Mid-sized factories stack cartons and load machine tools by hand, and the lifting wears people out. They need a six-axis industrial robot arm that takes a gripper and its load anywhere around a fixed stand, indoors, through two shifts a day. A separate control cabinet feeds and steers it. The arm is moved between cells by forklift, and the plant's own fitters service it. We expect to build 300 a year. It is a middle-priced machine: buyers compare prices, but a stopped cell costs them more than the difference.

| Need | Target or limit |
|---|---|
| Payload | 30 kg, its centre up to 100 mm ahead of the tool face and 100 mm off its axis |
| Reach, first axis to wrist centre | 1,966 mm |
| Swing about the vertical | at least 270° |
| Speed | main three axes 90°/s, wrist axes 200°/s, at least |
| Ramp to those speeds, full load and reach | within 0.5 s |
| Repeatability at the tool | ±0.2 mm |
| Power off | holds any pose with full load |
| Runaway of a main axis | stopped at its end from full speed; links and gears survive |
| Tool face | ISO 9409-1-80-6-M8 |
| Mounting | on a steel stand that takes a top plate of 830 x 900 x 30 mm, supplied with the arm |
| Mass without that plate | at most 450 kg |
| Forklift | forks up to 150 x 45 mm |
| Protection | IP40 |
| Supply | 400 V three-phase, through the cabinet |
| Service | any motor changed without parting two links |

---

**1. What full reach asks of each joint**

I number the axes J1 (vertical) to J6 (tool). The worst pose is the arm straight out. The payload's centre then lies 0.30 m from the wrist centre, 1.24 m from the elbow and 2.06 m from the shoulder. My mass estimates are 85 kg for the upper arm, 30 for the elbow, 27 for the forearm and 10 for the wrist.

- J2: (85 x 0.4 + 30 x 0.9 + 27 x 1.42 + 10 x 1.8 + 30 x 2.06) x 9.81 = 1,760 N m.
- J3: (30 x 0.1 + 27 x 0.6 + 10 x 0.98 + 30 x 1.24) x 9.81 = 650 N m.
- J4 and J5: (30 x 0.30 + 10 x 0.1) x 9.81 = about 100 N m. J6: 30 x 9.81 x 0.1 = 29 N m.

**2. Link lengths and a one-sided arm**

The shoulder stands 200 mm ahead of J1 and 510 mm up. An 820 mm upper arm and a forearm 930 mm along and 175 mm offset give 200 + 820 + √(930² + 175²) = 1,966 mm.

A forked upper arm would need a second bearing at each joint and would cover the motors, which sit on those axes. I hang the arm on one side. The links and load beyond the elbow weigh 97 kg and lie about 172 mm beside the arm's middle. They twist it with 164 N m, which is small beside 1,760.

A balancing cylinder would relieve J2, but on these estimates the drive just holds the load without one, so I leave it out until the links are weighed.

**3. Motors and reducers**

| Axis | Motor, reduction | Rated / peak, N m | Needed standing / ramping, N m | Speed |
|---|---|---|---|---|
| J1 | 3 kW, 3.2 x 36.75 | 1,176 / 2,940 | 0 / 1,220 | 102°/s |
| J2 | 3 kW, 161 | 1,840 / 3,900 | 1,760 / 2,700 | 103°/s |
| J3 | 2 kW, 121 | 745 / 1,960 | 650 / 940 | 123°/s |
| J4 | 750 W, 3 x 30 | 160 / 480 | 100 / – | 245°/s |
| J5 | 750 W, 80 | 130 / 390 | 100 / – | 270°/s |
| J6 | 750 W, 50 | 51 / 127 | 29 / – | 337°/s |

The ramps use estimated inertias of 343, 262 and 68 kg m² at J1 to J3 and leave out the rotors, for which J2's peak keeps 1,200 N m. J1 to J4 take cycloidal reducers, which bear shock. J5 and J6 take light strain-wave units with crossed-roller bearings.

J1's reducer bearings also carry the whole arm. They see about 2,150 N m standing and an estimated 4,400 N m in an emergency stop, against 3,920 running and 7,840 momentary.

**4. Cables through the two axes that twist them most**

Outside J1, a harness would swing through 300° and snag. J1 and J4 therefore have hollow reducers with a steel tube through them, of 52 and 32 mm bore. The motor moves aside and drives through a spur pair.

The pair sits ahead of the reducer so that its backlash is divided: 0.1 mm / 96 mm / 36.75 x 2,146 mm = 0.06 mm at the tool face. Behind the reducer it would be 2.2 mm.

A greased coil in the base gives J1's leads 1,260 mm to twist over, or 119° a metre. A helix in the forearm gives J4's 1,050 mm, or 171° a metre. The cable bears 180°.

**5. A slim wrist**

A motor in line with J5 would reach at least 250 mm from the forearm's axis. I lay it inside the forearm, 240 mm back, and drive by toothed belt. The belt cover ends at 193 mm.

The belt pulls 280 N. With the pulley overhung 26 mm from a single bearing, the wave generator would have to take 7.3 N m of tilt. A bridge holds a second bearing beyond the pulley.

J6's motor lies open behind the wrist housing, in line with the tool axis. That keeps the wrist short but leaves two leads looping outside. The screw that holds its shaft lies behind the tool flange, which would have to come off for a change of motor. A sealed M10 plug in the flange's middle lets a key reach that screw.

The flange's front 6 mm are turned down from Ø114 to the standard's Ø100, so that tools can centre on the rim as well as in the recess. That leaves 6 mm outside the M8 threads.

**6. Ends of travel that give way cheaply**

Hard stops would pass a crash into castings and gears. Each end of J1, J2 and J3 has a slug of soft aluminium that is crushed and then replaced. J1's is Ø20 x 32 and yields at 314 mm² x 105 MPa = 33 kN. The drive's peak gives only 2,940 / 0.197 = 15 kN.

At full speed J1 carries ½ x 343 x 1.78² = about 540 J, which takes roughly 11 mm of crush and 66 kN. The Ø28 pin that strikes it then bends at 66,000 x 17 / 2,150 = 520 MPa. 42CrMo4 yields at 750. That leaves out the drive's push, 15 kN x 11 mm = 165 J more, and the pin bends harder still a little way down its seat. Its diameter must be worked out again with both before release.

The slugs also hold the arm while a motor is out, because each brake leaves with its motor. J2 is first let down onto its front slug, which then bears 1,760 / 0.181 = 9.7 kN of its 33. J3 is let down onto its lower one with the upper arm upright, and that bears at most 650 / 0.137 = 4.7 kN of 177 x 105 = 19. A joint that no longer drives is let down in a crane's sling with its brake released. If the brake won't open, the sling carries the arm while the motor is drawn, and only then lets it down. For J4 to J6 the gripper comes off first.

**7. Iron below, aluminium beyond the elbow**

Base, turntable and upper arm are ductile iron, for stiffness and for the stops' seats. J1's pin presses its seat with up to 66,000 / (28 x 56) x (1 + 6 x 45 / 56) = 245 MPa, and A356 yields at 180. Elbow, forearm and wrist are A356-T6, because every kilogram there loads J2 at more than 0.8 m.

At 300 a year a die does not pay, and welded boxes would need many seams around grease rooms. Sand casting makes closed, cored shapes. It asks for 1.5° of draft and 3 mm of stock on machined faces.

**8. Standing and moving**

Four M20 bolts on a 436 mm square hold the foot. In an emergency stop the two on the side away from the load each take about 4,400 / (2 x 0.468) = 4.7 kN. Two dowels, one in a slot, bring the arm back to its place. Four pieces of rectangular tube, 168 x 53 mm inside, take the forks.

Between its four pads the foot stands 4 mm clear of the stand's plate, and dust could pass there to the rim of the base's floor. Strips of sponge rubber, 20 mm wide and glued to the plate, close the gap from pad to pad and cover the foot's four open Ø9 holes.

**How the pieces are made**

- Links: sand cast, then milled. Reducer seats are H7. A pilot centres each output, and one dowel in a radial slot clocks it.
- Pinions: 16MnCr5, hobbed, case-hardened, bore ground. Wheels: 42CrMo4 bought tempered and hobbed last, so no heat warps them.
- Shafts, tubes, pins, buffers, pulleys: turned.
- Sheet covers, plates and brackets: laser-cut, bent where needed. The oval cover is milled, the belt cover cast and the stand's plate flame-cut.
- Bought: six servo motors with brakes and absolute encoders, six reducers, bearings, seals, belt, connectors, cable.

**Order of assembly**

1. Fit J1's reducer to the turntable and its cable tube to the base. Lower one onto the other and bolt from below.
2. Clamp the base's cable coil and close the floor under it. Add J1's motor and stops, glue the rubber strips to the stand's plate and anchor the base.
3. Fit J2's reducer and motor, then hang the upper arm.
4. Build the elbow with J3's and J4's drives and bolt it on. Add adapter and forearm.
5. Fit J5's reducer, motor, belt and bridge, then the wrist, J6 and the tool flange with its plug.
6. Lay the remaining harness, grease the joints, fit the covers and zero the axes with pins in reamed Ø6 holes.

**Check against the brief**

| Target | Verdict |
|---|---|
| Payload | not shown: J2 has only 4% in hand standing at full reach, on estimated masses; if the weighed links are heavier, it needs a balancing cylinder or a larger motor; the reducers' bearings beyond J1 are still to be checked |
| Reach | met, 1,966 mm |
| Swing | met, 300° |
| Speeds | met, 102°/s and 245°/s at the slowest |
| Ramp | to be tested; the sums leave out the rotors and the motors' heating |
| Repeatability | to be tested |
| Power off | met on every axis; J2 is the tightest, where the brake holds 20 x 161 = 3,220 N m against 1,760 |
| Runaway | missed at J2 by calculation, the rest to be tested; the energies leave out the rotors and the drives' push, by estimate the cast lugs behind J2's and J3's slugs come close to yielding, and J2's crash can tilt J1's bearings with 65 kN x 0.181 m = 11.8 kN m, above their momentary 7.84 |
| Tool face | met: six M8 on Ø80, Ø100 rim, Ø50 recess and Ø8 pin hole |
| Mounting | met: the 830 x 900 x 30 mm plate comes with the arm and has four tapped M20 holes for it |
| Mass | met on estimates of 340 to 375 kg; to be weighed |
| Forks | met, 168 x 53 mm openings |
| IP40 | missed in part: motors and plugs comply and the foot is closed, but the cable tubes are open to dust |
| Supply | met, 400 V |
| Service | met on every axis; J2 or J3 must first rest on its slug, or hang in a sling if its brake won't open, because each brake leaves with its motor |
| Two shifts a day | not shown; the lives of reducers, belt and moving leads must be worked out for the buyer's cycle |
| Cost | not costed; castings and bought units must first be quoted at 300 a year |

Two more points stay open. J4's cables work within 5% of their twist limit, so they need a longer helix or a smaller swing unless a life test clears them. J6's outside leads can snag, and need a flexible guard that isn't drawn yet.

**To be done next**

None of these changes is in the model that follows yet, and all three hold up its release.

1. Put longer crush tubes in place of J2's and J3's slugs; their length, to be worked out with the rotors, may cost some swing, but not at J2's front end, where full reach needs the whole 90° and the lug must move instead. J2's must crush well under 7,840 / 0.181 = 43 kN, yet above the (3,900 + 1,760) / 0.181 = 31 kN with which drive and load can push; at 37 kN they give way by ½ x 262 x 1.8² / (37 - 31) = 71 mm or more.
2. Close one end of each cable tube with a soft collar, to gaps under 1 mm. The collars' wear on the twisting leads must be tested.
3. Size J1's stop pin again, with the drive's push and the bending inside its seat.

design.py (build123d, millimetres) builds the pieces and their assembly, and ends with product, the parts list, where each made piece names the folder of its shop programs. Its other words: bodies: what moves as one, the first standing still; joins: how the copies of a body hold; joints: a tree, each at 0 in the pose drawn; couples: gears, screws, belts and cables; cables: drawn only; order: each copy with the way it comes from, and how far; show: about six seconds of the product at work; stands: false if it is held, hung or bolted down; mounted: what a wall, door or bench holds; yearly: how many are made in a year; spec: the ratings, loads, sizes and flows of such a product; drives: what moves each axis; tools: tool points with their payload; tolerances: datums, sizes and fits that matter, by piece. Part 1 of 5:

FILE: design.py
"""Six-axis handling arm: 30 kg at 1,966 mm. Six cast links, six AC servo motors, four cycloidal and two strain-wave reducers."""

import math
from bisect import bisect
from dataclasses import dataclass, replace
from functools import cache
from itertools import accumulate

from build123d import *


# ---------------------------------------------------------------- axes
J2_X, J2_Z = 200, 510  # the shoulder, from J1 and the mounting face
UPPER_ARM = 820
ELBOW_OFFSET = 175  # J3 to the forearm's axis
FOREARM = 930  # J3 to the wrist centre
WRIST = 180  # wrist centre to the tool face
DROOP = 45  # the forearm points this far below the horizontal
DRAFT = 1.5
STAND = (830, 900, 30)  # the top plate of the stand; heights count from its upper face, the mounting face

MOUNTING = Pos(0, 0, STAND[2])
SHOULDER = Pos(J2_X, 0, J2_Z)
ELBOW = SHOULDER * Pos(0, 0, UPPER_ARM) * Rot(0, DROOP, 0)
ROLL = ELBOW * Pos(0, 0, ELBOW_OFFSET)
HAND = ROLL * Pos(FOREARM, 0, 0)


def across_x(x, way=1, y=0, z=0):
    return Plane((x, y, z), x_dir=(0, 1, 0), z_dir=(way, 0, 0))


def across_y(y, way=1, x=0, z=0):
    return Plane((x, y, z), x_dir=(1, 0, 0), z_dir=(0, way, 0))


def across_z(z, way=1, x=0, y=0):
    return Plane((x, y, z), x_dir=(1, 0, 0), z_dir=(0, 0, way))


def polar(radius, angle):
    return radius * math.cos(math.radians(angle)), radius * math.sin(math.radians(angle))


def radial(on, radius, angle, height):
    """A face on the rim of something round that stands on a plane."""
    return Plane(on.from_local_coords((*polar(radius, angle), height)), x_dir=on.z_dir, z_dir=on.from_local_coords((*polar(1, angle), 0)) - on.origin)


def circle_of(count, pcd, start=0):
    return tuple(polar(pcd / 2, start + 360 * k / count) for k in range(count))


def corners(u, v):
    return (u, v), (-u, v), (-u, -v), (u, -v)


# ---------------------------------------------------------------- machined features and bought units
PITCH = {3: 0.5, 4: 0.7, 5: 0.8, 6: 1, 8: 1.25, 10: 1.5, 12: 1.75, 20: 2.5}
CLEAR = {3: 3.4, 4: 4.5, 5: 5.5, 6: 6.6, 8: 9, 10: 11, 12: 13.5, 20: 22}
CENTRE = ((0, 0),)
STOCK = 3  # on cast faces that are machined
LEAD_IN = 0.8
EDGE_BREAK, TIP_CLEAR = 0.5, 0.4  # the chamfer on cut edges that a hand meets, and how far beside the wall its cut runs out
PLAY, MILLED_PLAY = 0.04, 0.15  # a spigot is this much under its H7 seat, or under a plain milled one
SLOT_ROOM = 2  # a dowel's slot is this much longer than wide
CORD, GROOVE_W, GROOVE_H = 2, 2.7, 1.5  # face-seal O-rings, squeezed by a quarter
MOTOR_CORD, MOTOR_STEP = 1.5, (2.2, 1.15)  # the O-ring round a motor's spigot; width and depth of its step in the link
WASHERS = {6: (12, 6.4, 1.6), 8: (16, 8.4, 1.6), 20: (37, 21, 3)}  # ISO 7089, 300 HV
GAUGE_D = 6
GASKET, GASKET_GAP = 1, 0.8


@dataclass(frozen=True)
class Holes:
    """Like holes in a face whose normal points out of the metal. kind: drill, tap, fine (tapped 1.5) or ream; head: a counterbore's diameter and depth."""

    face: Plane
    at: tuple
    d: float
    depth: float
    kind: str = "drill"
    through: bool = False
    head: tuple = ()

    def places(self, lift=0):
        return [self.face.location * Pos(u, v, lift) for u, v in self.at]


@dataclass(frozen=True)
class Seat:
    """A round machined face or bore, depth below its mouth. cored: the hole that is already there; fit: H7, with a lead-in; boss: what stays standing in its middle."""

    mouth: Plane
    d: float
    depth: float
    cored: float = 0
    fit: bool = False
    lead: float = LEAD_IN
    boss: float = 0


@dataclass(frozen=True)
class Flat:
    """A machined pad with round corners; the metal above it is taken away up to clear."""

    face: Plane
    width: float
    height: float
    radius: float
    clear: float = STOCK + 1


@dataclass(frozen=True)
class DowelSlot:
    """A blind slot along its mouth's u axis, which points at the pilot or the other dowel: it clocks the piece and leaves their distance free"""

    mouth: Plane
    dowel: float
    depth: float

    @property
    def width(self):
        return self.dowel + PLAY


@dataclass(frozen=True)
class Rim:
    """The round edge of a machined face. gap: the angle about the face's u axis over which other metal adjoins it."""

    face: Plane
    radius: float
    gap: float = 0


@dataclass(frozen=True)
class Motor:
    """AC servo with brake and absolute encoder. The flange face is z = 0, the shaft points to +z and the sockets to +x."""

    name: str
    kg: float
    flange: float
    corner: float
    plate: float
    spigot: float
    spigot_h: float
    pcd: float
    screw: int
    shaft: float
    shaft_length: float
    shoulder: float
    key: tuple  # width, and its top from the axis
    end_screw: int
    body: float
    flat: float
    length: float
    cap: float
    overall: float
    bearing: tuple  # bore, outside, width
    power: tuple  # thread and height of the power socket
    signal: tuple  # and of the encoder's, which is a size smaller
    flying: bool = False  # it has leads of its own, which leave by moulded outlets in place of the sockets

    @property
    def bolts(self):
        return circle_of(4, self.pcd, 45)

    @property
    def end_hole(self):
        return Holes(across_z(self.shaft_length), CENTRE, self.end_screw, 2.5 * self.end_screw, "tap")

    @property
    def sockets(self):
        """The faces of the power and of the encoder socket."""
        power, encoder = (self.body / 2 + self.power[1], -0.75 * self.length), (self.cap / 2 + self.signal[1], -(self.length + self.overall) / 2)
        return [Plane((x, 0, z), x_dir=(0, 0, 1), z_dir=(1, 0, 0)).location for x, z in (power, encoder)]

    def ring_seat(self, face):
        return Seat(face, self.spigot + 2 * MOTOR_STEP[0], MOTOR_STEP[1], self.spigot - 6)

    def seat(self, face, depth, cored=0):
        """The pilot bore, under the O-ring's step."""
        return Seat(face.offset(-MOTOR_STEP[1]), self.spigot, depth - MOTOR_STEP[1], cored, True, 0.3)


@dataclass(frozen=True)
class Reducer:
    """The output face is z = 0 and the input side is +z. The case's flange runs from z = front to z = seat."""

    name: str
    kg: float
    ratio: float
    flange: float
    pilot: float
    front: float
    seat: float
    length: float
    output: float
    case_screws: tuple  # size, count, pitch circle
    output_screw: int
    output_at: tuple
    dowel: tuple  # diameter, radius
    crank: tuple = ()  # radius, journal, planet gear
    bore: float = 0

    @property
    def case_at(self):
        return circle_of(*self.case_screws[1:], 180 / self.case_screws[1])

    @property
    def dowel_at(self):
        return ((self.dowel[1], 0),)

    @property
    def output_ring(self):
        """Mean diameter of the O-ring in the output face; a strain wave unit has it inside the screws."""
        return self.output - 10 if self.crank else 2 * self.dowel[1] - 14

    @property
    def output_holes(self):
        return Holes(across_z(0, -1), self.output_at, self.output_screw, 2 * self.output_screw, "tap")


@dataclass(frozen=True)
class StopPin:
    """A solid pin that stands deep in a bored seat; a set screw in a groove near its tail keeps it there. wall: from its axis to the screw's mouth."""

    d: float
    high: float
    deep: float
    screw: int
    wall: float

    @property
    def groove(self):
        """Floor diameter and ends."""
        return self.d - 3, 4 - self.deep, 5 + self.screw - self.deep

    def seat(self, face):
        return Seat(face, self.d, self.deep, 0, True)

    def hole(self, face, angle):
        return Holes(radial(face, self.wall, angle, sum(self.groove[1:]) / 2), CENTRE, self.screw, self.wall - self.d / 2 + 1, "tap", True)


@dataclass(frozen=True)
class Buffer:
    """A slug of soft aluminium that a crash upsets, and that is then changed. It stands on its shoulder; retaining compound keeps its spigot in a drilled hole."""

    d: float
    high: float
    spigot: float
    deep: float

    def hole(self, face):
        return Holes(face, CENTRE, self.spigot, self.deep + 4)


OVERRUN = 3
LARGE_BUFFER, SMALL_BUFFER = Buffer(20, 32, 8, 10), Buffer(15, 26, 6, 8)  # at J1 and J2, and at J3
J1_PIN, J3_PIN = StopPin(28, 35, 56, 8, 32), StopPin(22, 26, 50, 6, 19)  # shanks and screws


def stop_lug(way, face, rim, *back):
    """A stop lug in its joint's plane, with what it stops on the u axis. face: the v of its buffer's seat, which runs into the rim of that radius with a fillet; back: its tip and the corners behind."""
    (tip, _, radius), *rest = back
    root, toe = (math.sqrt(r * r - v * v) for r, v in ((rim + 1, face), (rim - 3, face - 20)))
    return outline([(u, way * v, *r) for u, v, *r in ((toe - 16, face - 20), (toe, face - 20), (root, face, 10), (tip, face, radius), *rest)])


def buffer_seat(joint, angle, way, face, radius, y, parting):
    """Where a buffer stands on the drafted face of its lug; joint: the plane of the lug's outline."""
    lean = math.tan(math.radians(DRAFT))
    return Plane(joint.location * Rot(0, 0, angle) * Plane((radius, way * (face + (y - parting) * lean), -y), x_dir=(1, 0, 0), z_dir=(0, -way, -lean)).location)


def gauge_hole(face, at=CENTRE, depth=8, through=False):
    """For mastering: at J2 and J3 one pin passes both links, at the other axes a gauge with two pins bridges the seam."""
    return Holes(face, at, GAUGE_D, depth, "ream", through)


def round_spigot(d):
    """Mean diameter of the O-ring round a spigot."""
    return round(d) + 6


def between_cranks(radius, *angles):
    return tuple(polar(radius, post + angle) for post in (0, 120, 240) for angle in angles)


# Standard motor flanges: 180 frame, spigot 114.3 on a circle of 200; 130 frame, 110 on 145; 80 frame, 70 on 90
LARGE = Motor("AC servo motor 180 frame, 400 V 3 kW, 14.3 N m, to 3000 rpm, shaft seal, 24 V 20 N m brake, absolute encoder, PTC thermal protector", 18, flange=172, corner=226, plate=18, spigot=114.3, spigot_h=4, pcd=200, screw=12, shaft=35,
              shaft_length=65, shoulder=6, key=(10, 20.5), end_screw=10, body=162, flat=106, length=187, cap=96, overall=230, bearing=(40, 80, 18), power=(30, 12), signal=(23, 12))
MEDIUM = Motor("AC servo motor 130 frame, 400 V 2 kW, 7.7 N m, to 3000 rpm, shaft seal, 24 V 12 N m brake, absolute encoder, PTC thermal protector", 8.5, flange=130, corner=166, plate=12, spigot=110, spigot_h=5, pcd=145, screw=8, shaft=22,
               shaft_length=55, shoulder=6, key=(6, 13.5), end_screw=6, body=116, flat=84, length=155, cap=84, overall=190, bearing=(25, 52, 15), power=(30, 12), signal=(23, 12))
SMALL = Motor("AC servo motor 80 frame, 400 V 750 W, 2.4 N m, to 5000 rpm, shaft seal, 24 V 2.5 N m brake, absolute encoder, PTC thermal protector", 3, flange=80, corner=104, plate=8, spigot=70, spigot_h=3, pcd=90, screw=5, shaft=19,
              shaft_length=35, shoulder=4, key=(6, 12), end_screw=6, body=76, flat=52, length=106, cap=74, overall=128, bearing=(22, 44, 12), power=(17, 6), signal=(12, 6))
J6_MOTOR = replace(SMALL, name=f"{SMALL.name}, flexible flying leads", power=(13, 16), signal=(12, 14), flying=True)

# All six reducers
# J1's main bearings carry the arm: 2,150 N m standing at full reach with 30 kg, 3,300 N m in a 0.4 s ramp of J2, 4,400 N m when J2 brakes with its peak in an emergency stop
R1 = Reducer("hollow cycloidal reducer size 120C, 36.75:1, 1176 N m, tilting moment 3920 N m running and 7840 N m momentary", 19.5, 36.75, flange=250, pilot=200, front=26, seat=50, length=76,
             output=170, case_screws=(12, 12, 228), output_screw=12, output_at=between_cranks(68, -27, -9, 9, 27), dowel=(10, 52), crank=(60, 18, 42), bore=64)
R2 = Reducer("cycloidal reducer 161:1, 1960 N m", 26, 161, flange=280, pilot=232, front=40, seat=68, length=108, output=200, case_screws=(12, 12, 257),
             output_screw=12, output_at=between_cranks(80, -24, -8, 8, 24), dowel=(10, 56), crank=(48, 24, 72))
R3 = Reducer("cycloidal reducer 121:1, 784 N m", 13, 121, flange=222, pilot=186, front=36, seat=56, length=82, output=156, case_screws=(8, 12, 205),
             output_screw=10, output_at=between_cranks(60, -19, 0, 19), dowel=(8, 42), crank=(37, 18, 56))
R4 = Reducer("hollow cycloidal reducer 30:1, 265 N m", 7, 30, flange=180, pilot=140, front=24, seat=39, length=58, output=116, case_screws=(6, 12, 164),
             output_screw=8, output_at=between_cranks(42, -18, 18), dowel=(6, 42), crank=(39, 10, 26), bore=41)
R5 = Reducer("strain wave reducer size 32, 80:1, 153 N m, with crossed-roller bearing", 3.2, 80, flange=138, pilot=110, front=26, seat=40, length=62, output=90,
             case_screws=(5, 12, 126), output_screw=6, output_at=circle_of(8, 70, 22.5), dowel=(5, 35))
R6 = Reducer("strain wave reducer size 25, 50:1, 51 N m, with crossed-roller bearing", 1.5, 50, flange=107, pilot=80, front=18, seat=30, length=52, output=66,
             case_screws=(5, 8, 96), output_screw=6, output_at=circle_of(6, 36, 30), dowel=(4, 18))
CRANK_ANGLES, CRANK_PORT = (60, 180, 300), 12  # the cranks' bearings are open to the output face, and pass the grease


@dataclass(frozen=True)
class SpurStage:
    """Pinion, centre wheel and cable tube of a hollow joint. Heights count from the reducer's output face; the motor's flange is at motor"""

    module: float
    pinion: int
    wheel: int
    angle: float  # where the motor stands about the axis
    motor: float
    wheel_at: float
    width: float
    web: float
    hub: float
    screw: int
    pcd: float
    bearing: tuple  # bore, outside, width
    bearing_at: float
    seal: tuple  # on the tube: bore, outside, width
    tube_bore: float
    ring: tuple  # on the tube: the O-ring's cord, its groove's width, and the diameter beside the groove
    collar: tuple  # of the tube: diameter, height, screw, pitch circle
    lead_in: tuple  # of the tube, for the seal's lip: depth and length

    @property
    def centres(self):
        return self.module * (self.pinion + self.wheel) / 2

    @property
    def wheel_holes(self):
        return Holes(across_z(self.web), circle_of(6, self.pcd), CLEAR[self.screw], self.web, through=True)

    @property
    def sleeve_holes(self):
        return Holes(across_z(self.wheel_at), circle_of(6, self.pcd), self.screw, SLEEVE_FLANGE, "tap", True)

    @property
    def seal_floor(self):
        return self.bearing_at + self.bearing[2] + self.seal[2] + 1

    @property
    def collar_seat(self):
        return self.collar[1] + END_PLAY

    @property
    def collar_holes(self):
        return Holes(across_z(0, -1), circle_of(4, self.collar[3], 45), self.collar[2], self.collar[1], "tap", True)


SLEEVE_FLANGE, END_PLAY, BACKLASH, RING_AT = 9, 0.2, 0.1, 3
G1 = SpurStage(2, 30, 96, angle=246, motor=201, wheel_at=138, width=24, web=10, hub=76, screw=6, pcd=92, bearing=(70, 90, 10), bearing_at=171, seal=(60, 80, 8), tube_bore=52,
               ring=(2.5, 3.4, R1.bore - 0.3), collar=(84, 8, 5, 73), lead_in=(2, 7))
G4 = SpurStage(1.5, 24, 72, angle=157, motor=128, wheel_at=92, width=16, web=8, hub=50, screw=5, pcd=66, bearing=(45, 58, 7), bearing_at=110, seal=(38, 52, 7), tube_bore=32,
               ring=(CORD, GROOVE_W, R4.bore - 0.3), collar=(60, 6, 4, 50), lead_in=(1.5, 5))
BELT_PITCH, PULLEY_TEETH, BELT_WIDTH, BELT_CENTRES = 5, 32, 15, 240  # HTD 640-5M


def case_seat(r, face, depth):
    """The tapped circle that a reducer's case bolts to."""
    return Holes(face, r.case_at, r.case_screws[0], depth, "tap")


def output_bolts(r, face, thick, head=()):
    """Bolt holes for a reducer's output, from the face that it bears on."""
    back = Plane(face.offset(-thick).origin, x_dir=face.x_dir, z_dir=-face.z_dir)
    return Holes(back, r.output_at, CLEAR[r.output_screw], thick, through=True, head=head)


def output_slot(r, face):
    """The pilot centres a reducer's output, and its dowel only clocks it."""
    return DowelSlot(Plane(face.location * Pos(*r.dowel_at)), r.dowel[0], r.dowel[0] + 2)


def grease_ports(face, at, thick):
    return Holes(face, at, 10, thick, "tap", True)


def gear_room_seats(g, output):
    """Bearing seat, seal seat and tube hole in the wall behind a centre wheel. The mesh loads the outer ring at one place, so it slides into an H7 seat."""
    mouth = lambda height: Plane(output.offset(height).origin, x_dir=output.x_dir, z_dir=-output.z_dir)
    tube, floor = g.seal[0] + 4, g.bearing_at + g.bearing[2] + END_PLAY
    return {"bearing": Seat(mouth(g.bearing_at), g.bearing[1], floor - g.bearing_at, tube - 6, True), "seal": Seat(mouth(floor), g.seal[1], g.seal_floor - floor, tube - 6, True),
            "tube": Seat(mouth(g.seal_floor), tube, 8, tube - 6)}


# ---------------------------------------------------------------- base
FOOT, WEB, ANCHOR = 250, 216, 218  # half widths over the pads, the flange between them and the anchor bolts
PAD_Z, WEB_Z, RELIEF = 30, 20, 4
# Soft strips that close the relief from pad to pad, and cover the clamping holes: extent along x and y, and their middles
FOOT_SEALS = {"Front foot seal": (20, 251.6, (204, 0)), "Rear foot seal": (20, 279.6, (-204, 0)), "Side foot seal": (273.6, 20, (-11, 204), (-11, -204))}
DRUM_R, DRUM_Z, DECK_Z = 152, 143, 117
BOX_X, BOX_Y, BOX_Z, BOX_WALL = -350, 152, 190, 9
SKIRT = [(RELIEF, 213, 333), (40, 195, 312), (68, 179, 270), (94, 165, 218), (120, 155, 172), (DRUM_Z + 6, DRUM_R, DRUM_R)]  # height, radius, reach of the ribs
SKIRT_INSIDE = [(-4, 197, 272), (28, 190, 270), (56, 175, 252), (85, 159, 206), (DECK_Z - 2, 143, 154)]
RIB_SPAN = 27  # degrees to each side of a rib
J1_OUTPUT = across_z(DRUM_Z - 4)
STOP_X, STOP_Z, STOP_SEAT, STOP_WALL = -228, BOX_Z + 2, (76, 112), 20  # the seat of J1's stop block
STOP_BLOCK, STOP_BLOCK_X, STOP_DOWEL = (90, 40), -217, (16, 40)  # its bar, and the two dowels in blind holes that take the blow
STOP_SCREWS, STOP_DOWELS = tuple((STOP_X + u, v) for u, v in corners(20, 16)), ((STOP_X, -36), (STOP_X, 36))
J1_RANGE, PIN_R, J1_BUFFER_Z = 150, 197, 29
J1_STOP, J1_STOP_FACE = J1_RANGE + OVERRUN, J1_PIN.d / 2 + LARGE_BUFFER.high
# the block's ends are square to the pin's path, so that the blow passes between the dowels
STOP_ENDS = [Plane(Rot(0, 0, way * J1_STOP) * across_y(way * J1_STOP_FACE, -way, PIN_R, J1_BUFFER_Z).location) for way in (-1, 1)]
PANEL = across_x(BOX_X, -1, z=98)  # the connector plate's face
PANEL_SIZE, PANEL_OPENING, PANEL_T = (286, 166), (252, 138), 4
J1_INLET = radial(Plane.XY, 170, CRANK_ANGLES[0], 127)  # J1's grease goes in under the reducer and out through the turntable's top
CRANK_PORTS, PORT_RING = [polar(R1.crank[0], angle) for angle in CRANK_ANGLES], 14
RISER_D, BASE_CLAMP_H, BASE_CLAMP_SCREWS = 40, 34, ((-31, 0), (31, 0))
BASE_CLAMP, CLAMP_RIB = Plane((-150, -10, 66), x_dir=(0, 0, 1), z_dir=(-1, 0, 0)), (16, 32, 24)  # on a rib under the deck: thickness, width, lower end
FLOOR, FLOOR_D, FLOOR_T, FLOOR_PCD, FLOOR_POSTS = across_z(11, -1), 374, 2, 354, (0, 120, 240)  # a sheet under the skirt, on which J1's harness coil slides
J1_GAUGE = -80  # where the gauge holes stand about the axis
BASE_SEATS = {
    "reducer": Seat(across_z(DRUM_Z), R1.output, 4, 48, True),
    "collar": Seat(J1_OUTPUT, G1.collar[0], G1.collar_seat, 48, True),
    "cable way": Seat(J1_OUTPUT.offset(-G1.collar_seat), G1.tube_bore + 2, 18, 48),
    **{f"port ring {k + 1}": Seat(across_z(J1_OUTPUT.origin.Z, 1, *at), PORT_RING + 2 * CORD, GROOVE_H) for k, at in enumerate(CRANK_PORTS)},
}
FOOT_DOWELS = Holes(across_z(0, -1), ((-172, -ANCHOR), (-172, ANCHOR)), 8, 14, "ream")  # to the stand: one stands in a hole of the base, the other in a slot
BASE_SLOTS = {"reducer": output_slot(R1, J1_OUTPUT), "locating": DowelSlot(Plane(FOOT_DOWELS.places()[1] * Rot(0, 0, 90)), FOOT_DOWELS.d, FOOT_DOWELS.depth)}
BASE_HOLES = {
    "reducer": output_bolts(R1, J1_OUTPUT, J1_OUTPUT.origin.Z - DECK_Z + 3, (20, 3)),
    "tube": Holes(across_z(DECK_Z - 3, -1), G1.collar_holes.at, CLEAR[G1.collar[2]], J1_OUTPUT.origin.Z - G1.collar_seat - DECK_Z + 3, through=True, head=(10, 3)),
    "grease way": Holes(J1_INLET, CENTRE, 8.5, 108),
    "grease port": Holes(J1_OUTPUT, CRANK_PORTS[:1], 10, 16),
    "grease": Holes(J1_INLET, CENTRE, 10, 13, "tap"),
    "harness": Holes(BASE_CLAMP, BASE_CLAMP_SCREWS, 6, CLAMP_RIB[0], "tap", True),
    "gauge": gauge_hole(radial(Plane.XY, DRUM_R + 1.5, J1_GAUGE, DRUM_Z - 10)),
    "anchor": Holes(across_z(PAD_Z), corners(ANCHOR, ANCHOR), CLEAR[20], PAD_Z, through=True, head=(42, 2)),
    "locating": replace(FOOT_DOWELS, at=FOOT_DOWELS.at[:1]),
    "clamping": Holes(across_z(WEB_Z), ((-95, -200), (-95, 200), (202, 75), (202, -75)), 9, WEB_Z - RELIEF, through=True),  # they hold it on the mill
    "floor": Holes(FLOOR, tuple(polar(FLOOR_PCD / 2, angle) for angle in FLOOR_POSTS), 6, 14, "tap"),
    "stop": Holes(across_z(STOP_Z), STOP_SCREWS, 12, STOP_WALL, "tap", True),
    "stop dowel": Holes(across_z(STOP_Z), STOP_DOWELS, STOP_DOWEL[0], STOP_DOWEL[1] / 2 + 1, "ream"),
    "earth": Holes(across_z(BOX_Z), ((-308, 100),), 6, BOX_WALL, "tap", True),
    "panel": Holes(PANEL, corners(135, 76) + corners(45, 76), 6, 13, "tap"),
}
BASE_EDGES = {"stop block's seat": across_z(STOP_Z, 1, STOP_X), "connector face": PANEL}

STAND_HOLES = {
    "anchor": Holes(Plane.XY, BASE_HOLES["anchor"].at, 20, STAND[2], "tap", True),
    "locating": replace(FOOT_DOWELS, face=Plane.XY),
    "spare": Holes(Plane.XY, corners(275, ANCHOR) + corners(ANCHOR, 275), CLEAR[20], STAND[2], through=True),
}

# ---------------------------------------------------------------- turntable
SKIRT_Z, TABLE_Z, NOSE_Z = DRUM_Z + 3, 322, 238
J1_PAD = Plane((*polar(G1.centres, G1.angle), J1_OUTPUT.origin.Z + G1.motor), x_dir=(*polar(1, G1.angle - 90), 0), z_dir=(0, 0, 1))
J1_PIN_FACE = across_z(NOSE_Z, -1, PIN_R)
J1_CASE = across_z(J1_OUTPUT.origin.Z + R1.seat, -1)
RING_R, RING_FRONT, RING_BACK, DISH_R = 168, -25, 108, 151
J2_OUTPUT_Y, J2_MOTOR_Y = 135, -12
J2_PAD, J2_CASE = across_y(J2_MOTOR_Y, -1, J2_X, J2_Z), across_y(J2_OUTPUT_Y - R2.seat, 1, J2_X, J2_Z)
UPRIGHT = Plane((0, 0, 0), x_dir=(0, 0, 1), z_dir=(0, 1, 0))
PEDESTAL = [(NOSE_Z - STOCK, 95, 220, -45, 45, 3, 0), (268, 70, 222, -72, 72, 3, 0), (305, 30, 234, -72, 96, 3.5, 0), (345, 28, 268, -32, 102, 4.5, 0),
            (400, 45, 322, -20, 102, 6, 0), (455, 48, 352, -16, 100, 6, 0)]
STRUT, STRUT_Y = [(100, 645), (-40, 515, 150), (-122, 380, 80), (-122, 300), (100, 300)], (52, 80)
PEDESTAL_POCKETS = (([(56, 334, 8), (226, 326, 8), (226, 344, 6), (150, 352, 40), (96, 382, 40), (56, 418, 6)], -14),  # outline and floor of two pockets in its back
                    ([(160, 290, 10), (211, 304, 10), (220, 340, 8), (160, 340, 8)], -28))
HARNESS_X, HARNESS_Z = -12, 420  # where the harness passes the strut
RISER_CLAMP, RISER_CLAMP_SCREWS = across_y(STRUT_Y[0], -1, 0, 358), ((-60, 0), (-46, 0))  # it grips the leads above the J1 tube
DOG, DOG_FOOT, DOG_R, DOG_Y, J2_GAUGE_R = (40, 26), (66, 36), 183, STRUT_Y[1] + 4, 181  # J2's stop dog on the upper arm
J2_RANGE, J2_PLANE = (-70, 90), across_y(0, -1, J2_X, J2_Z)
J2_STOPS = ((90 - J2_RANGE[1] - OVERRUN, -1), (90 - J2_RANGE[0] + OVERRUN, 1))  # the dog's angle there, and the lug's side
J2_STOP_FACE, J2_LUG_Y = DOG[0] / 2 + LARGE_BUFFER.high, (STRUT_Y[1] - 18, RING_BACK - 1)  # the lugs stand at the back of the ring
J2_BUFFERS = [buffer_seat(J2_PLANE, angle, way, J2_STOP_FACE, DOG_R - 2, (DOG_Y + J2_LUG_Y[1]) / 2, J2_LUG_Y[0]) for angle, way in J2_STOPS]
J2_GAUGE_Y = (58, STRUT_Y[1])
POCKET, POCKET_WALL, POCKET_X, POCKET_Y, POCKET_Z = (92, 180, 65), 6, (-114, 76), 165, 270
POCKET_SCREWS = ((0, -15), (0, 15))
TURNTABLE_SEATS = {
    "J1 flange": Seat(across_z(SKIRT_Z, -1), R1.flange + 8, J1_CASE.origin.Z - SKIRT_Z, R1.pilot - 6),
    "J1 reducer": Seat(J1_CASE, R1.pilot, 32, R1.pilot - 6, True),
    **gear_room_seats(G1, J1_OUTPUT),
    "J1 motor ring": LARGE.ring_seat(J1_PAD),
    "J1 motor": LARGE.seat(J1_PAD, LARGE.spigot_h + 1, 84),
    "pin": J1_PIN.seat(J1_PIN_FACE),
    "J2 flange": Seat(across_y(RING_BACK, 1, J2_X, J2_Z), R2.flange + 6, RING_BACK - J2_CASE.origin.Y, R2.pilot - 6),
    "J2 reducer": Seat(J2_CASE, R2.pilot, 35, R2.pilot - 6, True),
    "J2 motor ring": LARGE.ring_seat(J2_PAD),
    "J2 motor": LARGE.seat(J2_PAD, 17, 84),
}
TURNTABLE_FLATS = {
    "J1 motor": Flat(J1_PAD, LARGE.flange + 8, LARGE.flange + 8, 26),
    "J2 motor": Flat(J2_PAD, LARGE.flange + 8, LARGE.flange + 8, 26),
    "pin": Flat(J1_PIN_FACE, 50, 50, 20),
    **{f"{side} pocket {k + 1}": Flat(across_y(way * POCKET_Y, way, x, POCKET_Z), 64, 67, 11) for side, way in (("near", -1), ("far", 1)) for k, x in enumerate(POCKET_X)},
}
TURNTABLE_HOLES = {
    "J1 reducer": case_seat(R1, J1_CASE, 24),
    "J1 motor": Holes(J1_PAD, LARGE.bolts, LARGE.screw, 20, "tap"),
    "J1 grease": grease_ports(across_z(TABLE_Z), ((-88, 14), (-50, 40)), 12),
    "J2 reducer": case_seat(R2, J2_CASE, 20),
    "J2 motor": Holes(J2_PAD, LARGE.bolts, LARGE.screw, 20, "tap"),
    "J2 grease": grease_ports(J2_PAD.offset(-2), ((0, 106), (0, -106)), 14),
    "pin": J1_PIN.hole(J1_PIN_FACE, 0),
    **{f"buffer {k + 1}": LARGE_BUFFER.hole(face) for k, face in enumerate(J2_BUFFERS)},
    "harness": Holes(RISER_CLAMP, RISER_CLAMP_SCREWS, 6, 12, "tap"),
    "J1 gauge": gauge_hole(radial(Plane.XY, DRUM_R, J1_GAUGE, DRUM_Z + 15)),
    "J2 gauge": gauge_hole(J2_PLANE.offset(-J2_GAUGE_Y[0]), ((0, J2_GAUGE_R),), J2_GAUGE_Y[1] - J2_GAUGE_Y[0], True),
    **{side: Holes(across_y(way * POCKET_Y, way, 0, POCKET_Z), tuple((x, v) for x in POCKET_X for _, v in POCKET_SCREWS), 10, 18, "tap") for side, way in (("near", -1), ("far", 1))},
    "bracket": Holes(across_y(STRUT_Y[1], 1, HARNESS_X, HARNESS_Z - 62), ((-20, 0), (20, 0)), 6, 12, "tap"),
}
TURNTABLE_EDGES = {"skirt": across_z(SKIRT_Z, -1), "J1 motor pad": J1_PAD, "J2 motor pad": J2_PAD}
RING_RIM = Rim(TURNTABLE_SEATS["J2 flange"].mouth, RING_R - 3)

# ---------------------------------------------------------------- upper arm: the origin is on J2
HUB_Y, ARM_FRONT, ARM_PARTING, ARM_BACK, ARM_WALL = 112, 120, 172, 228, 8
HUBS = ((0, 150), (UPPER_ARM, 124))  # height and radius
WAIST = ((112, 70), (76, 520), (82, 760))  # half width at three heights
J3_OUTPUT_Y, HUB_WEB, HUB_RELIEF, HUB_PORTS = 164, 20, (68, 3), ((-16, 0), (16, 0))
ARM_COVER, ARM_COVER_D = across_y(ARM_FRONT, -1, 0, 542), 74
ARM_WINDOWS, ARM_WINDOW, WINDOW_SCREWS = (275, 600), (56, 110), corners(34, 56)  # the harness goes in and out at the back
ARM_CLAMPS = (160, 690)
J3_PIN_R, J3_PIN_ANGLE, J3_GAUGE_R = 137, 230, 133
J3_PIN_AT = polar(J3_PIN_R, J3_PIN_ANGLE)
J3_PIN_FACE = across_y(HUB_Y, -1, J3_PIN_AT[0], UPPER_ARM + J3_PIN_AT[1])
CLAMP_SCREWS, CLAMP_H, CLAMP_FOOT, BUNDLE_D = ((-24, 0), (24, 0)), 24, 6, 24
J2_WEB, J3_WEB = across_y(J2_OUTPUT_Y, -1), across_y(J3_OUTPUT_Y, -1, 0, UPPER_ARM)
J3_PIN_FLAT = Flat(J3_PIN_FACE, 52, 52, 24)
ARM_SEATS = {
    "J2 hub": Seat(across_y(HUB_Y, -1), 2 * HUBS[0][1] + 4, 0, R2.pilot),
    "J3 hub": Seat(across_y(HUB_Y, -1, 0, UPPER_ARM), 2 * HUBS[1][1] + 4, 0, R3.flange),
    "J2 case": Seat(across_y(HUB_Y, -1), R2.pilot + 6, J2_OUTPUT_Y - HUB_Y - 8, R2.output - 8),
    "J2 output": Seat(J2_WEB.offset(8), R2.output, 8, HUB_RELIEF[0], True),
    "J3 flange": Seat(across_y(HUB_Y, -1, 0, UPPER_ARM), R3.flange + 5, 28, R3.pilot - 2),
    "J3 case": Seat(across_y(HUB_Y + 28, -1, 0, UPPER_ARM), R3.pilot + 6, J3_OUTPUT_Y - HUB_Y - 35, R3.output - 8),
    "J3 output": Seat(J3_WEB.offset(7), R3.output, 7, HUB_RELIEF[0], True),
    "pin": J3_PIN.seat(J3_PIN_FACE),
}
ARM_HOLES = {
    "J2 output": output_bolts(R2, J2_WEB, HUB_WEB + 2, (20, 2)),
    "J3 output": output_bolts(R3, J3_WEB, HUB_WEB + 2, (18, 2)),
    "J2 grease": grease_ports(across_y(J2_OUTPUT_Y + HUB_WEB + 2), HUB_PORTS, HUB_WEB + 2 - HUB_RELIEF[1]),
    "J3 grease": grease_ports(across_y(J3_OUTPUT_Y + HUB_WEB + 2, 1, 0, UPPER_ARM), HUB_PORTS, HUB_WEB + 2 - HUB_RELIEF[1]),
    "cover": Holes(ARM_COVER, circle_of(4, 62), 4, ARM_WALL, "tap", True),
    "pin": J3_PIN.hole(J3_PIN_FACE, J3_PIN_ANGLE),
    "windows": Holes(across_y(ARM_BACK), tuple((u, v - z) for z in ARM_WINDOWS for u, v in WINDOW_SCREWS), 4, ARM_WALL, "tap", True),
    "earth": Holes(across_y(ARM_BACK), ((62, -195),), 6, ARM_WALL, "tap", True),
    "clamps": Holes(across_y(ARM_BACK), tuple((u, -z) for z in ARM_CLAMPS for u, _ in CLAMP_SCREWS), 6, ARM_WALL + 3, "tap", True),
    "J2 gauge": gauge_hole(across_y(DOG_Y, -1), ((0, J2_GAUGE_R),), 10),
    "J3 gauge": gauge_hole(across_y(HUB_Y + 2, -1), ((0, UPPER_ARM - J3_GAUGE_R),)),
}
ARM_SLOTS = {"J2": output_slot(R2, J2_WEB), "J3": output_slot(R3, J3_WEB)}
HUB_TAPER, EAR_SPAN = 1.7, 34  # by its draft a hub is this much smaller at its face; the angle that the stop pin's ear takes of J3's
ARM_RIMS = {"J2 hub": Rim(ARM_SEATS["J2 hub"].mouth, HUBS[0][1] - HUB_TAPER),
            "J3 hub": Rim(Plane(ARM_SEATS["J3 hub"].mouth.location * Rot(0, 0, J3_PIN_ANGLE)), HUBS[1][1] - HUB_TAPER, EAR_SPAN)}

# ---------------------------------------------------------------- elbow housing: the origin is on J3, x runs along the forearm
DISC_R, DISC_FRONT, J3_MOTOR_Y, ELBOW_DRUM_R = 122, 46, 57, 97
J4_OUTPUT_X = 232
J3_PAD, J3_CASE = across_y(J3_MOTOR_Y, -1), across_y(J3_OUTPUT_Y - R3.seat)
J4_OUTPUT = Plane((J4_OUTPUT_X, 0, ELBOW_OFFSET), x_dir=(0, 1, 0), z_dir=(-1, 0, 0))
J4_CASE, J4_BACK = across_x(J4_OUTPUT_X - R4.seat, z=ELBOW_OFFSET), J4_OUTPUT_X - G4.motor
J4_PAD = across_x(J4_BACK, -1, polar(G4.centres, G4.angle)[0], ELBOW_OFFSET + polar(G4.centres, G4.angle)[1])
LEVEL = Plane((0, 0, 0), x_dir=(1, 0, 1), z_dir=(0, 1, 0))  # along the neck; its y points down
NECK = [(-52, -104, 80, 54, 80, 4), (-13, -134, 90, 52, 82, 4), (40, -117, 96, 54, 100, 4), (100, -100, 76, 34, 104, 3.4), (150, -72, 73, -30, 100, 2.6),
        (200, -50, 72, -76, 92, 2.3), (235, -46, 50, -80, 84, 2.2)]
NECK_INSIDE = [(128, -48, 56, 28, 88, 3), (155, -30, 60, -18, 87, 2.6), (180, -8, 60, -44, 82, 2.4), (205, -8, 56, -58, 76, 2.3)]
DRAIN = Plane(LEVEL.from_local_coords((162, 96, 58)), x_dir=(0, 1, 0), z_dir=LEVEL.y_dir)
J4_GREASE = across_y(-65, -1, 144, 98)
ELBOW_CLAMP = across_z(143, 1, 24, 78)
ELBOW_TOP = across_z(ELBOW_OFFSET + 108, 1, 146)
J3_RANGE, J3_LUG_Y = (-105 - DROOP, 55 - DROOP), (74, J3_CASE.origin.Y - 1)
J3_STOPS = ((J3_PIN_ANGLE + DROOP + J3_RANGE[1] + OVERRUN, 1), (J3_PIN_ANGLE + DROOP + J3_RANGE[0] - OVERRUN, -1))  # the pin's angle there, and the lug's side
J3_STOP_FACE = J3_PIN.d / 2 + SMALL_BUFFER.high
J3_BUFFERS = [buffer_seat(across_y(0, -1), angle, way, J3_STOP_FACE, J3_PIN_R, J3_LUG_Y[1] - 11, J3_LUG_Y[0]) for angle, way in J3_STOPS]
ELBOW_SEATS = {
    "J3 reducer": Seat(J3_CASE, R3.pilot, 24, R3.pilot - 6, True),
    "J3 pad": Seat(J3_PAD, 172, 0, MEDIUM.spigot - 10),
    "J3 motor ring": MEDIUM.ring_seat(J3_PAD),
    "J3 motor": MEDIUM.seat(J3_PAD, 23, 70),
    "J4 reducer": Seat(J4_CASE, R4.pilot, 26, R4.pilot - 6, True),
    "wheel": Seat(across_x(J4_OUTPUT_X - G4.bearing_at, z=ELBOW_OFFSET), 122, STOCK, boss=G4.bearing[1] + 18),  # the wheel's rim runs 5 clear of this face
    **gear_room_seats(G4, J4_OUTPUT),
    "J4 motor ring": replace(SMALL.ring_seat(J4_PAD), cored=0),
    "J4 motor": SMALL.seat(J4_PAD, SMALL.spigot_h + 1),
    "pinion": Seat(J4_PAD.offset(-SMALL.spigot_h - 1), 44, 17),
}
ELBOW_HOLES = {
    "J3 reducer": case_seat(R3, J3_CASE, 18),
    "J3 motor": Holes(J3_PAD, MEDIUM.bolts, MEDIUM.screw, 15, "tap"),
    "J3 grease": grease_ports(J3_PAD, ((0, 76),), 22),  # the inlet; the outlet is in the upper arm's hub
    "J3 gauge": gauge_hole(across_y(J3_LUG_Y[0], -1), (polar(J3_GAUGE_R, 270 + DROOP),), J3_LUG_Y[1] - J3_LUG_Y[0], True),
    "clamping": Holes(across_y(J3_LUG_Y[0], -1), ((-20, 139),), CLEAR[5], J3_LUG_Y[1] - J3_LUG_Y[0], through=True),  # with the gauge hole, it holds it on the mill
    **{f"buffer {k + 1}": SMALL_BUFFER.hole(face) for k, face in enumerate(J3_BUFFERS)},
    "J4 gauge": gauge_hole(ELBOW_TOP),
    "J4 reducer": case_seat(R4, J4_CASE, 17),
    "J4 motor": Holes(J4_PAD, SMALL.bolts, SMALL.screw, 10, "tap"),
    "J4 grease way": Holes(J4_GREASE, CENTRE, 8.5, 37, through=True),
    "J4 grease": Holes(J4_GREASE, CENTRE, 10, 12, "tap"),
    "drain way": Holes(DRAIN, CENTRE, 8.5, 42, through=True),
    "drain": Holes(DRAIN, CENTRE, 10, 12, "tap"),
    "clamp": Holes(ELBOW_CLAMP, CLAMP_SCREWS, 6, 12, "tap"),
    "line clip": Holes(across_z(J4_PAD.origin.Z + 45, 1, 119, -84), CENTRE, 6, 12, "tap", head=(11, 2)),  # its screw takes a clip for a tool's lines
    "user load": Holes(ELBOW_TOP, ((0, -18), (0, 18)), 8, 12, "tap"),
}
ELBOW_FLATS = {
    "J4 motor": Flat(J4_PAD, SMALL.flange + 4, SMALL.flange + 4, 11),
    "clamp": Flat(ELBOW_CLAMP, 74, 36, 7, 20),
    "user load": Flat(ELBOW_TOP, 42, 70, 7),
    "J4 grease": Flat(J4_GREASE, 25, 25, 12, 12),
}
ELBOW_EDGES = {"disc": J3_CASE, "J3 pad": J3_PAD, "drum": J4_CASE}

# ---------------------------------------------------------------- adapter and forearm: the origin is on J4, above J3
ROOT_R, ROOT_X, ROOT_FLANGE, ROOT_SPIGOT, ROOT_SPIGOT_H = 101, 252, 16, 140, 4
ROOT_BOLTS, ROOT_SCREW_FACE = circle_of(12, 183, 15), 166
ADAPTER_X, ADAPTER_WEB = J4_CASE.origin.X + 2, 12
ADAPTER_SEATS = {
    "flange": Seat(across_x(ADAPTER_X, -1), R4.flange + 6, 22, R4.pilot - 2),
    "case": Seat(across_x(ADAPTER_X + 22, -1), R4.pilot + 6, J4_OUTPUT_X - ADAPTER_X - 26, R4.output - 8),
    "output": Seat(across_x(J4_OUTPUT_X - 4, -1), R4.output, 4, 0, True),
    "collar": Seat(across_x(J4_OUTPUT_X, -1), G4.collar[0], G4.collar_seat, 0, True),
    "cable way": Seat(across_x(J4_OUTPUT_X + G4.collar_seat, -1), G4.tube_bore + 2, 11),
    "forearm": Seat(across_x(ROOT_X), ROOT_SPIGOT, ROOT_X - J4_OUTPUT_X - ADAPTER_WEB, 0, True),
}
ADAPTER_SLOT = output_slot(R4, across_x(J4_OUTPUT_X, -1))
ADAPTER_HOLES = {
    "output": output_bolts(R4, across_x(J4_OUTPUT_X, -1), ADAPTER_WEB),
    "tube": Holes(across_x(J4_OUTPUT_X + ADAPTER_WEB), G4.collar_holes.at, CLEAR[G4.collar[2]], ADAPTER_WEB - G4.collar_seat, through=True),
    "gauge": gauge_hole(across_z(130.5, 1, ADAPTER_X + 6)),
    "forearm": Holes(across_x(ROOT_X), ROOT_BOLTS, 8, 20, "tap"),
    "forearm dowel": Holes(across_x(ROOT_X), ((ROOT_R - 9.5, 0),), 6, 10, "ream"),
}
TUBE = [(262, -82, 82, -82, 82, 2), (300, -81, 81, -81, 81, 2), (430, -76, 76, -76, 76, 2), (540, -72, 74, -72, 72, 2), (610, -71, 90, -71, 71, 2.3),
        (660, -70, 118, -72, 72, 2.9), (700, -70, 130, -73, 73, 3.3), (760, -69, 132, -71, 71, 3.5), (803, -61, 132, -68, 68, 3.5), (814, -15, 132, -67, 67, 3.5),
        (823, 40, 132, -67, 67, 3.5), (852, 69, 132, -67, 67, 3.5), (900, 76, 132, -67, 67, 3.5)]
TUBE_INSIDE = [(240, -62, 62, -62, 62, 2), (268, -64, 64, -64, 64, 2), (305, -74, 74, -74, 74, 2), (430, -69, 69, -69, 69, 2), (540, -65, 67, -65, 65, 2), (610, -63, 81, -64, 64, 2.3),
               (660, -62, 106, -64, 64, 2.9), (700, -62, 112, -65, 65, 3.3), (760, -61, 112, -63, 63, 3.5), (792, -53, 112, -59, 59, 3.5), (803, -10, 110, -56, 56, 3.5)]
J5_OUTPUT_Y, CHEEK_Y, BARREL_R = 60, 66, 84
BELT_Y = J5_OUTPUT_Y + R5.length + 18  # behind the reducer lie a gap, the input shaft's bearing and its seal
J5_MOTOR_Y = BELT_Y - 15
J5_MOTOR_X = FOREARM - BELT_CENTRES
BELT_CASE = (71, 80)  # radii at the motor and at J5
J5_CASE, J5_PAD, BELT_FACE = across_y(J5_OUTPUT_Y + R5.seat, -1, FOREARM), across_y(J5_MOTOR_Y, 1, J5_MOTOR_X), across_y(BELT_Y, 1, J5_MOTOR_X)
# J5's pulley lies between its shaft's two bearings, 41 apart: of 280 N belt pull neither takes more than 180 N, against ratings of 4.3 kN
J5_BEARING, BRIDGE_BEARING, J5_SEAL = (25, 37, 7), (15, 28, 7), (25, 35, 7)  # 6805, which floats, and 6902, which locates the shaft
J5_FLOOR, J5_WALL = across_y(J5_OUTPUT_Y + R5.length + 3, -1, FOREARM), across_y(BELT_Y, 1, FOREARM)
J5_GAUGE = 115
OVAL_FACE, OVAL_T, LINE_PAD_X, LINE_BOSS_X = across_y(-75, -1), 8, 607, 633
OVAL = [(640, -48, 47), (766, -46, 25), (787, -19, 10), (806, -17, 6), (806, 17, 6), (787, 19, 10), (766, 46, 25), (640, 48, 47)]
OVAL_WINDOW = [(654, -34, 33), (758, -35, 10), (774, -10, 8), (774, 10, 8), (758, 35, 10), (654, 34, 33)]
OVAL_SCREWS = ((647, 0), (685, 41), (685, -41), (745, 41), (745, -41), (798, 10), (798, -10))
OVAL_SOCKETS = ((750, 20), (754, -6))  # for J6's power and encoder leads
TOOL_PORT, AIR_PORTS, SIGNAL_PORT = 12, ((680, -23), (680, 23)), (747, -27)  # plugged until a tool's lines are fitted
# The wrist's leads are clamped to a rib that crosses the forearm under the window, in front of J5's motor
WRIST_CLAMP, WRIST_RIB = Plane((684, -21, 0), x_dir=(0, 0, 1), z_dir=(0, -1, 0)), (24, 12)
WRIST_CLAMP_H, WRIST_CLAMP_SCREWS, WRIST_BUNDLE_D = 16, ((-19.5, 0), (19.5, 0)), 16
WRIST_CLAMP_FLAT = Flat(WRIST_CLAMP, 54, 34, 7)
BELT_SCREWS = (*(polar(BELT_CASE[0] - 5.5, a) for a in (92, 150, 210, 268)), (BELT_CENTRES / 2, 70), (BELT_CENTRES / 2, -70),
               *((BELT_CENTRES + u, v) for u, v in (polar(BELT_CASE[1] - 5.5, a) for a in (-90, -30, 30, 90))))
MOTOR_PLATE_D, MOTOR_PLATE_T, MOTOR_PLATE_SCREWS = 114, 6, corners(12, 48)
BRIDGE_D, BRIDGE_PCD, RETAINER_T = 88, 76, 2
BRIDGE_SCREWS, BRIDGE_DOWELS = (tuple(polar(BRIDGE_PCD / 2, angle) for angle in angles) for angles in ((-105, -35, 35, 105), (-70, 70)))
FOREARM_SEATS = {
    "J5 flange": Seat(across_y(CHEEK_Y, -1, FOREARM), R5.flange + 4, J5_CASE.origin.Y - CHEEK_Y, R5.pilot - 6),
    "J5 reducer": Seat(J5_CASE, R5.pilot, J5_FLOOR.origin.Y - J5_CASE.origin.Y, 0, True),
    "bearing": Seat(J5_FLOOR, J5_BEARING[1], J5_BEARING[2] + 0.5, 0, True),
    "seal": Seat(J5_WALL, J5_SEAL[1], J5_SEAL[2] + 1, 0, True),
    "motor plate": Seat(BELT_FACE, MOTOR_PLATE_D + 6, BELT_Y - J5_MOTOR_Y, 80),
}

FOREARM_HOLES = {
    "root": Holes(across_x(ROOT_X + ROOT_FLANGE), ROOT_BOLTS, CLEAR[8], ROOT_FLANGE, through=True),
    "root dowel": Holes(across_x(ROOT_X, -1), ADAPTER_HOLES["forearm dowel"].at, 6, 10, "ream"),
    "J5 reducer": case_seat(R5, J5_CASE, 13),
    "motor plate": Holes(J5_PAD, MOTOR_PLATE_SCREWS, 5, 11, "tap"),
    "bridge": Holes(J5_WALL, BRIDGE_SCREWS, 5, 11, "tap"),
    "bridge dowels": Holes(J5_WALL, BRIDGE_DOWELS, 5, 8, "ream"),
    "J5 grease": Holes(J5_WALL, ((0, -49.5), (0, 49.5)), 8, BELT_Y - J5_FLOOR.origin.Y, "tap", True),  # inlet and outlet
    "gauge": gauge_hole(radial(across_y(0, -1, FOREARM), BARREL_R, J5_GAUGE, -CHEEK_Y - 12)),
    "belt cover": Holes(BELT_FACE, BELT_SCREWS, 4, 10, "tap"),
    "oval cover": Holes(OVAL_FACE, OVAL_SCREWS, 4, 9, "tap"),
    "clamp": Holes(WRIST_CLAMP, WRIST_CLAMP_SCREWS, 6, WRIST_RIB[1], "tap", True),
    "tool line": Holes(OVAL_FACE, ((LINE_PAD_X, -19), (LINE_PAD_X, 19)), 5, 7, "tap"),
}
FOREARM_EDGES = {"flange": across_x(ROOT_X, -1), "screws' face": FOREARM_HOLES["root"].face, "belt side": BELT_FACE,
                 "oval boss": Plane(OVAL_FACE.location * Pos(J5_MOTOR_X, 0)), "tool line pad": Plane(OVAL_FACE.location * Pos(LINE_PAD_X, 0))}
CHEEK_RIM = Rim(Plane(FOREARM_SEATS["J5 flange"].mouth.location * Rot(0, 0, 180)), BARREL_R, 30)
BELT_COVER_FLANGE, BELT_COVER_H, BELT_COVER_WALL = 5, 52, 4.5
PULLEY_D = round(BELT_PITCH * PULLEY_TEETH / math.pi - 1.14, 1)  # HTD 5M: the tips lie 0.57 under the pitch line
PULLEY_Y, PULLEY_H, PULLEY_FLANGE_D = BELT_Y + 6, BELT_WIDTH + 2, 56
PULLEY_GROOVE = (1.65, 2.16, 0.45)  # HTD 5M: radius and depth of the groove, radius of the tips

# ---------------------------------------------------------------- wrist: the origin is the wrist centre
NOSE_R, J6_MOTOR_X, J6_OUTPUT_X, SIDE_Y, SIDE_R = 63, 60, 162, (44, 63), 67
J6_PAD, J6_CASE = across_x(J6_MOTOR_X, -1), across_x(J6_OUTPUT_X - R6.seat)
J6_GREASE = [radial(across_x(0), NOSE_R, angle, 100) for angle in (215, 65)]
WRIST_DISC_T, GUARD_T, GUARD_SCREWS = 2, 3, ((-16, -59), (16, -59))
WRIST_SEATS = {
    "J5 output": Seat(across_y(SIDE_Y[1]), R5.output, SIDE_Y[1] - J5_OUTPUT_Y, 0, True),
    "J6 reducer": Seat(J6_CASE, R6.pilot, 24, SMALL.spigot - 6, True),
    "J6 motor": Seat(J6_CASE.offset(-24), SMALL.spigot, J6_CASE.origin.X - 24 - J6_MOTOR_X + 0.5, SMALL.spigot - 6, True),
    "J6 motor ring": SMALL.ring_seat(J6_PAD),
}
WRIST_SLOT = output_slot(R5, across_y(J5_OUTPUT_Y))
WRIST_HOLES = {
    "J5 output": output_bolts(R5, across_y(J5_OUTPUT_Y), J5_OUTPUT_Y - SIDE_Y[0], (13, 8.1)),
    "J6 reducer": case_seat(R6, J6_CASE, 13),
    "J6 motor": Holes(J6_PAD, SMALL.bolts, SMALL.screw, 11, "tap"),
    "disc": Holes(across_y(SIDE_Y[0], -1), (*GUARD_SCREWS, (0, 58), (-45, 37)), 4, 9, "tap"),
    **{f"J6 grease way {k}": Holes(face, CENTRE, 6.8, NOSE_R - SMALL.spigot / 2, through=True) for k, face in enumerate(J6_GREASE)},
    **{f"J6 grease {k}": Holes(face, CENTRE, 8, 11, "tap") for k, face in enumerate(J6_GREASE)},
    "J5 gauge": gauge_hole(radial(across_y(0, -1), SIDE_R, J5_GAUGE, -sum(SIDE_Y) / 2)),
    "J6 gauge": gauge_hole(radial(across_x(0), NOSE_R - 0.5, 90, 122)),
}
NOSE_CAP_D, NOSE_CAP_H = 122, 25
NOSE_CAP_HOLES = Holes(across_z(NOSE_CAP_H), R6.case_at, CLEAR[5], 13, through=True, head=(9.5, 5.5))
# Tool face to ISO 9409-1-80-6-M8: six M8 on a circle of 80, rim 100, recess 50 H7, pin hole 8 H7
TOOL_D, TOOL_H, TOOL_RIM, TOOL_RECESS = 114, WRIST - J6_OUTPUT_X + 4, (100, 6), (50, 6)
TOOL_SLOT = output_slot(R6, across_z(4, -1))
TOOL_HOLES = {
    "tool": Holes(across_z(TOOL_H), circle_of(6, 80, 30), 8, 15, "tap"),
    "pin": Holes(across_z(TOOL_H), ((40, 0),), 8, 10, "ream"),
    "output": Holes(across_z(TOOL_H - TOOL_RECESS[1]), R6.output_at, CLEAR[6], TOOL_H - TOOL_RECESS[1] - 4, through=True, head=(11, 6.5)),
    "key": Holes(across_z(TOOL_H - TOOL_RECESS[1]), CENTRE, 10, TOOL_H - TOOL_RECESS[1] - 4, "tap", True),  # plugged; through it a key reaches the J6 input screw
    "gauge": gauge_hole(radial(Plane.XY, TOOL_D / 2, 90, 11)),
    **{f"mark {k}": Holes(Plane((*polar(TOOL_D / 2, a), 11), x_dir=(0, 0, 1), z_dir=(*polar(1, a), 0)), CENTRE, 4, 8, "tap") for k, a in enumerate((170, 190))},
}

# ---------------------------------------------------------------- connector plate, seen from outside
MAIN_SOCKETS, SOCKET_CUT, SOCKET_SCREWS = ((-54, -2), (52, -47)), (108, 35), corners(65, 16)  # cut-out and screws of size 24 B housings
HATCH_AT, HATCH, HATCH_CUT, HATCH_T, HATCH_SCREWS = (0, 46), (172, 46), (146, 38), 2, corners(80, 15)
EARTH_AT = (-100, -48)
CELL_HOLDERS, HOLDER_PEGS = ((6, 8.75), (6, -8.75)), ((-2.75, -6), (-49.25, 6))  # two AA holders, from their plus pins
BOARD, BOARD_T, BOARD_SCREWS, STANDOFF = (142, 35), 1.6, corners(66.5, 13), 8
BOARD_PLUGS = tuple((u, v) for u in (34, 45, 56) for v in (9.5, -9.5))  # an outlet for each encoder's backup pair


# ---------------------------------------------------------------- modelling aids
def outline(points):
    """A face through corners (u, v), or (u, v, radius) where they are rounded."""
    points = list(points)
    if sum(a[0] * b[1] - a[1] * b[0] for a, b in zip(points, points[1:] + points[:1])) < 0:
        points.reverse()
    with BuildSketch() as sketch:
        Polygon(*(p[:2] for p in points), align=None)
        for u, v, radius in (p for p in points if len(p) > 2):
            fillet(sketch.vertices().sort_by_distance((u, v, 0))[0], radius)
    return sketch.face()


def hull(r0, length, r1):
    """Two circles on the u axis and the tangents between them."""
    angle = math.degrees(math.acos((r0 - r1) / length))
    (u0, v0), (u1, v1) = polar(r0, angle), polar(r1, angle)
    with BuildSketch() as sketch:
        with BuildLine():
            ThreePointArc((u0, v0), (-r0, 0), (u0, -v0))
            Line((u0, -v0), (length + u1, -v1))
            ThreePointArc((length + u1, -v1), (length + r1, 0), (length + u1, v1))
            Line((length + u1, v1), (u0, v0))
        make_face()
    return sketch.face()


def round_face(d, u=0, v=0):
    return Pos(u, v) * Face(Wire.make_circle(d / 2))


def pierced(face, *openings):
    with BuildSketch() as sketch:
        add(face)
        add(list(openings), mode=Mode.SUBTRACT)
    return sketch.face()


def rounds(d, at):
    return [round_face(d, u, v) for u, v in at]


def turn(profile, on=Plane.XY, mode=Mode.ADD):
    """Revolves a profile of (radius, height) about the plane's normal."""
    half = Plane(on.origin, x_dir=on.x_dir, z_dir=-on.y_dir)
    revolve(half * outline(profile), Axis(on.origin, on.z_dir), mode=mode)


def disc(d, low, high, on=Plane.XY, bore=0, mode=Mode.ADD):
    turn([(bore / 2, low), (d / 2, low), (d / 2, high), (bore / 2, high)], on, mode)


def prism(face, low, high, on=Plane.XY, mode=Mode.ADD):
    extrude(on.offset(low) * face, high - low, dir=on.z_dir, mode=mode)


def oblong(width, height, radius, u=0, v=0):
    return outline([(u + a, v + b, radius) for a, b in corners(width / 2, height / 2)])


def drafted(face, low, parting, high, on=Plane.XY, edge=0):
    """A solid that is widest at the parting and has draft toward both ends. edge: the radius round both ends, or round (low, high)."""
    halves = []
    for end, radius in zip((low, high), edge if isinstance(edge, tuple) else (edge, edge)):
        if end != parting:
            way = 1 if end > parting else -1
            with BuildPart() as half:
                prism(face, *sorted((end, parting)))
                draft(half.faces().filter_by(Plane.XY, reverse=True), across_z(parting, way), DRAFT)
                if radius:
                    fillet(half.faces().filter_by(Plane.XY).sort_by(Axis.Z)[min(0, -way)].edges(), radius)
            halves.append(half.solid())
    return on * (halves[0].fuse(halves[1]).solid() if halves[1:] else halves[0])


def blend(part, radius, where=lambda point: True):
    """Rounds the crease that the last feature left."""
    fillet([e for e in part.edges(Select.NEW) if where(e @ 0.5)], radius)


def bore(*seats):
    for s in seats:
        r, lead = s.d / 2, s.lead * s.fit
        turn([(s.boss / 2, -s.depth), (r, -s.depth), *([(r, -lead), (r + lead, 0)] if lead else []), (r + lead, STOCK + 1), (s.boss / 2, STOCK + 1)], s.mouth, Mode.SUBTRACT)


def drill(*patterns):
    for h in patterns:
        cutters = [Solid.make_cylinder(d / 2, depth + 0.5, Plane.XY.offset(-depth)) for d, depth in filter(None, ((h.d, h.depth + h.through * 0.5), h.head))]
        for cutter in cutters:
            add([at * cutter for at in h.places()], mode=Mode.SUBTRACT)


def drill_points(*patterns):
    """The cone that the drill leaves under a blind hole."""
    for h in patterns:
        r = h.d / 2 - 0.1 * (h.kind == "ream")
        for at in h.places(-h.depth):
            turn([(0, -0.6 * r), (r, 0), (0, 0)], Plane(at), Mode.SUBTRACT)


def skim(face, on, height=STOCK + 1):
    """Takes the stock off a cast face."""
    prism(face, 0, height, on, Mode.SUBTRACT)


def flatten(*flats):
    for f in flats:
        skim(oblong(f.width, f.height, f.radius), f.face, f.clear)


def slot(*slots):
    for s in slots:
        prism(key_face(s.width, s.width + SLOT_ROOM), -s.depth, 0, s.mouth, Mode.SUBTRACT)


def machined_outline(part, on):
    """The outer edges of the part's face in a plane; of several faces, that nearest the plane's origin."""
    level = [face for face in part.faces().filter_by(GeomType.PLANE).filter_by(on) if abs(on.to_local_coords(face.center()).Z) < 0.01]
    return min(level, key=lambda face: (face.center() - on.origin).length).outer_wire()


def break_edges(part, *planes):
    for on in planes:
        chamfer(machined_outline(part, on).edges(), EDGE_BREAK)
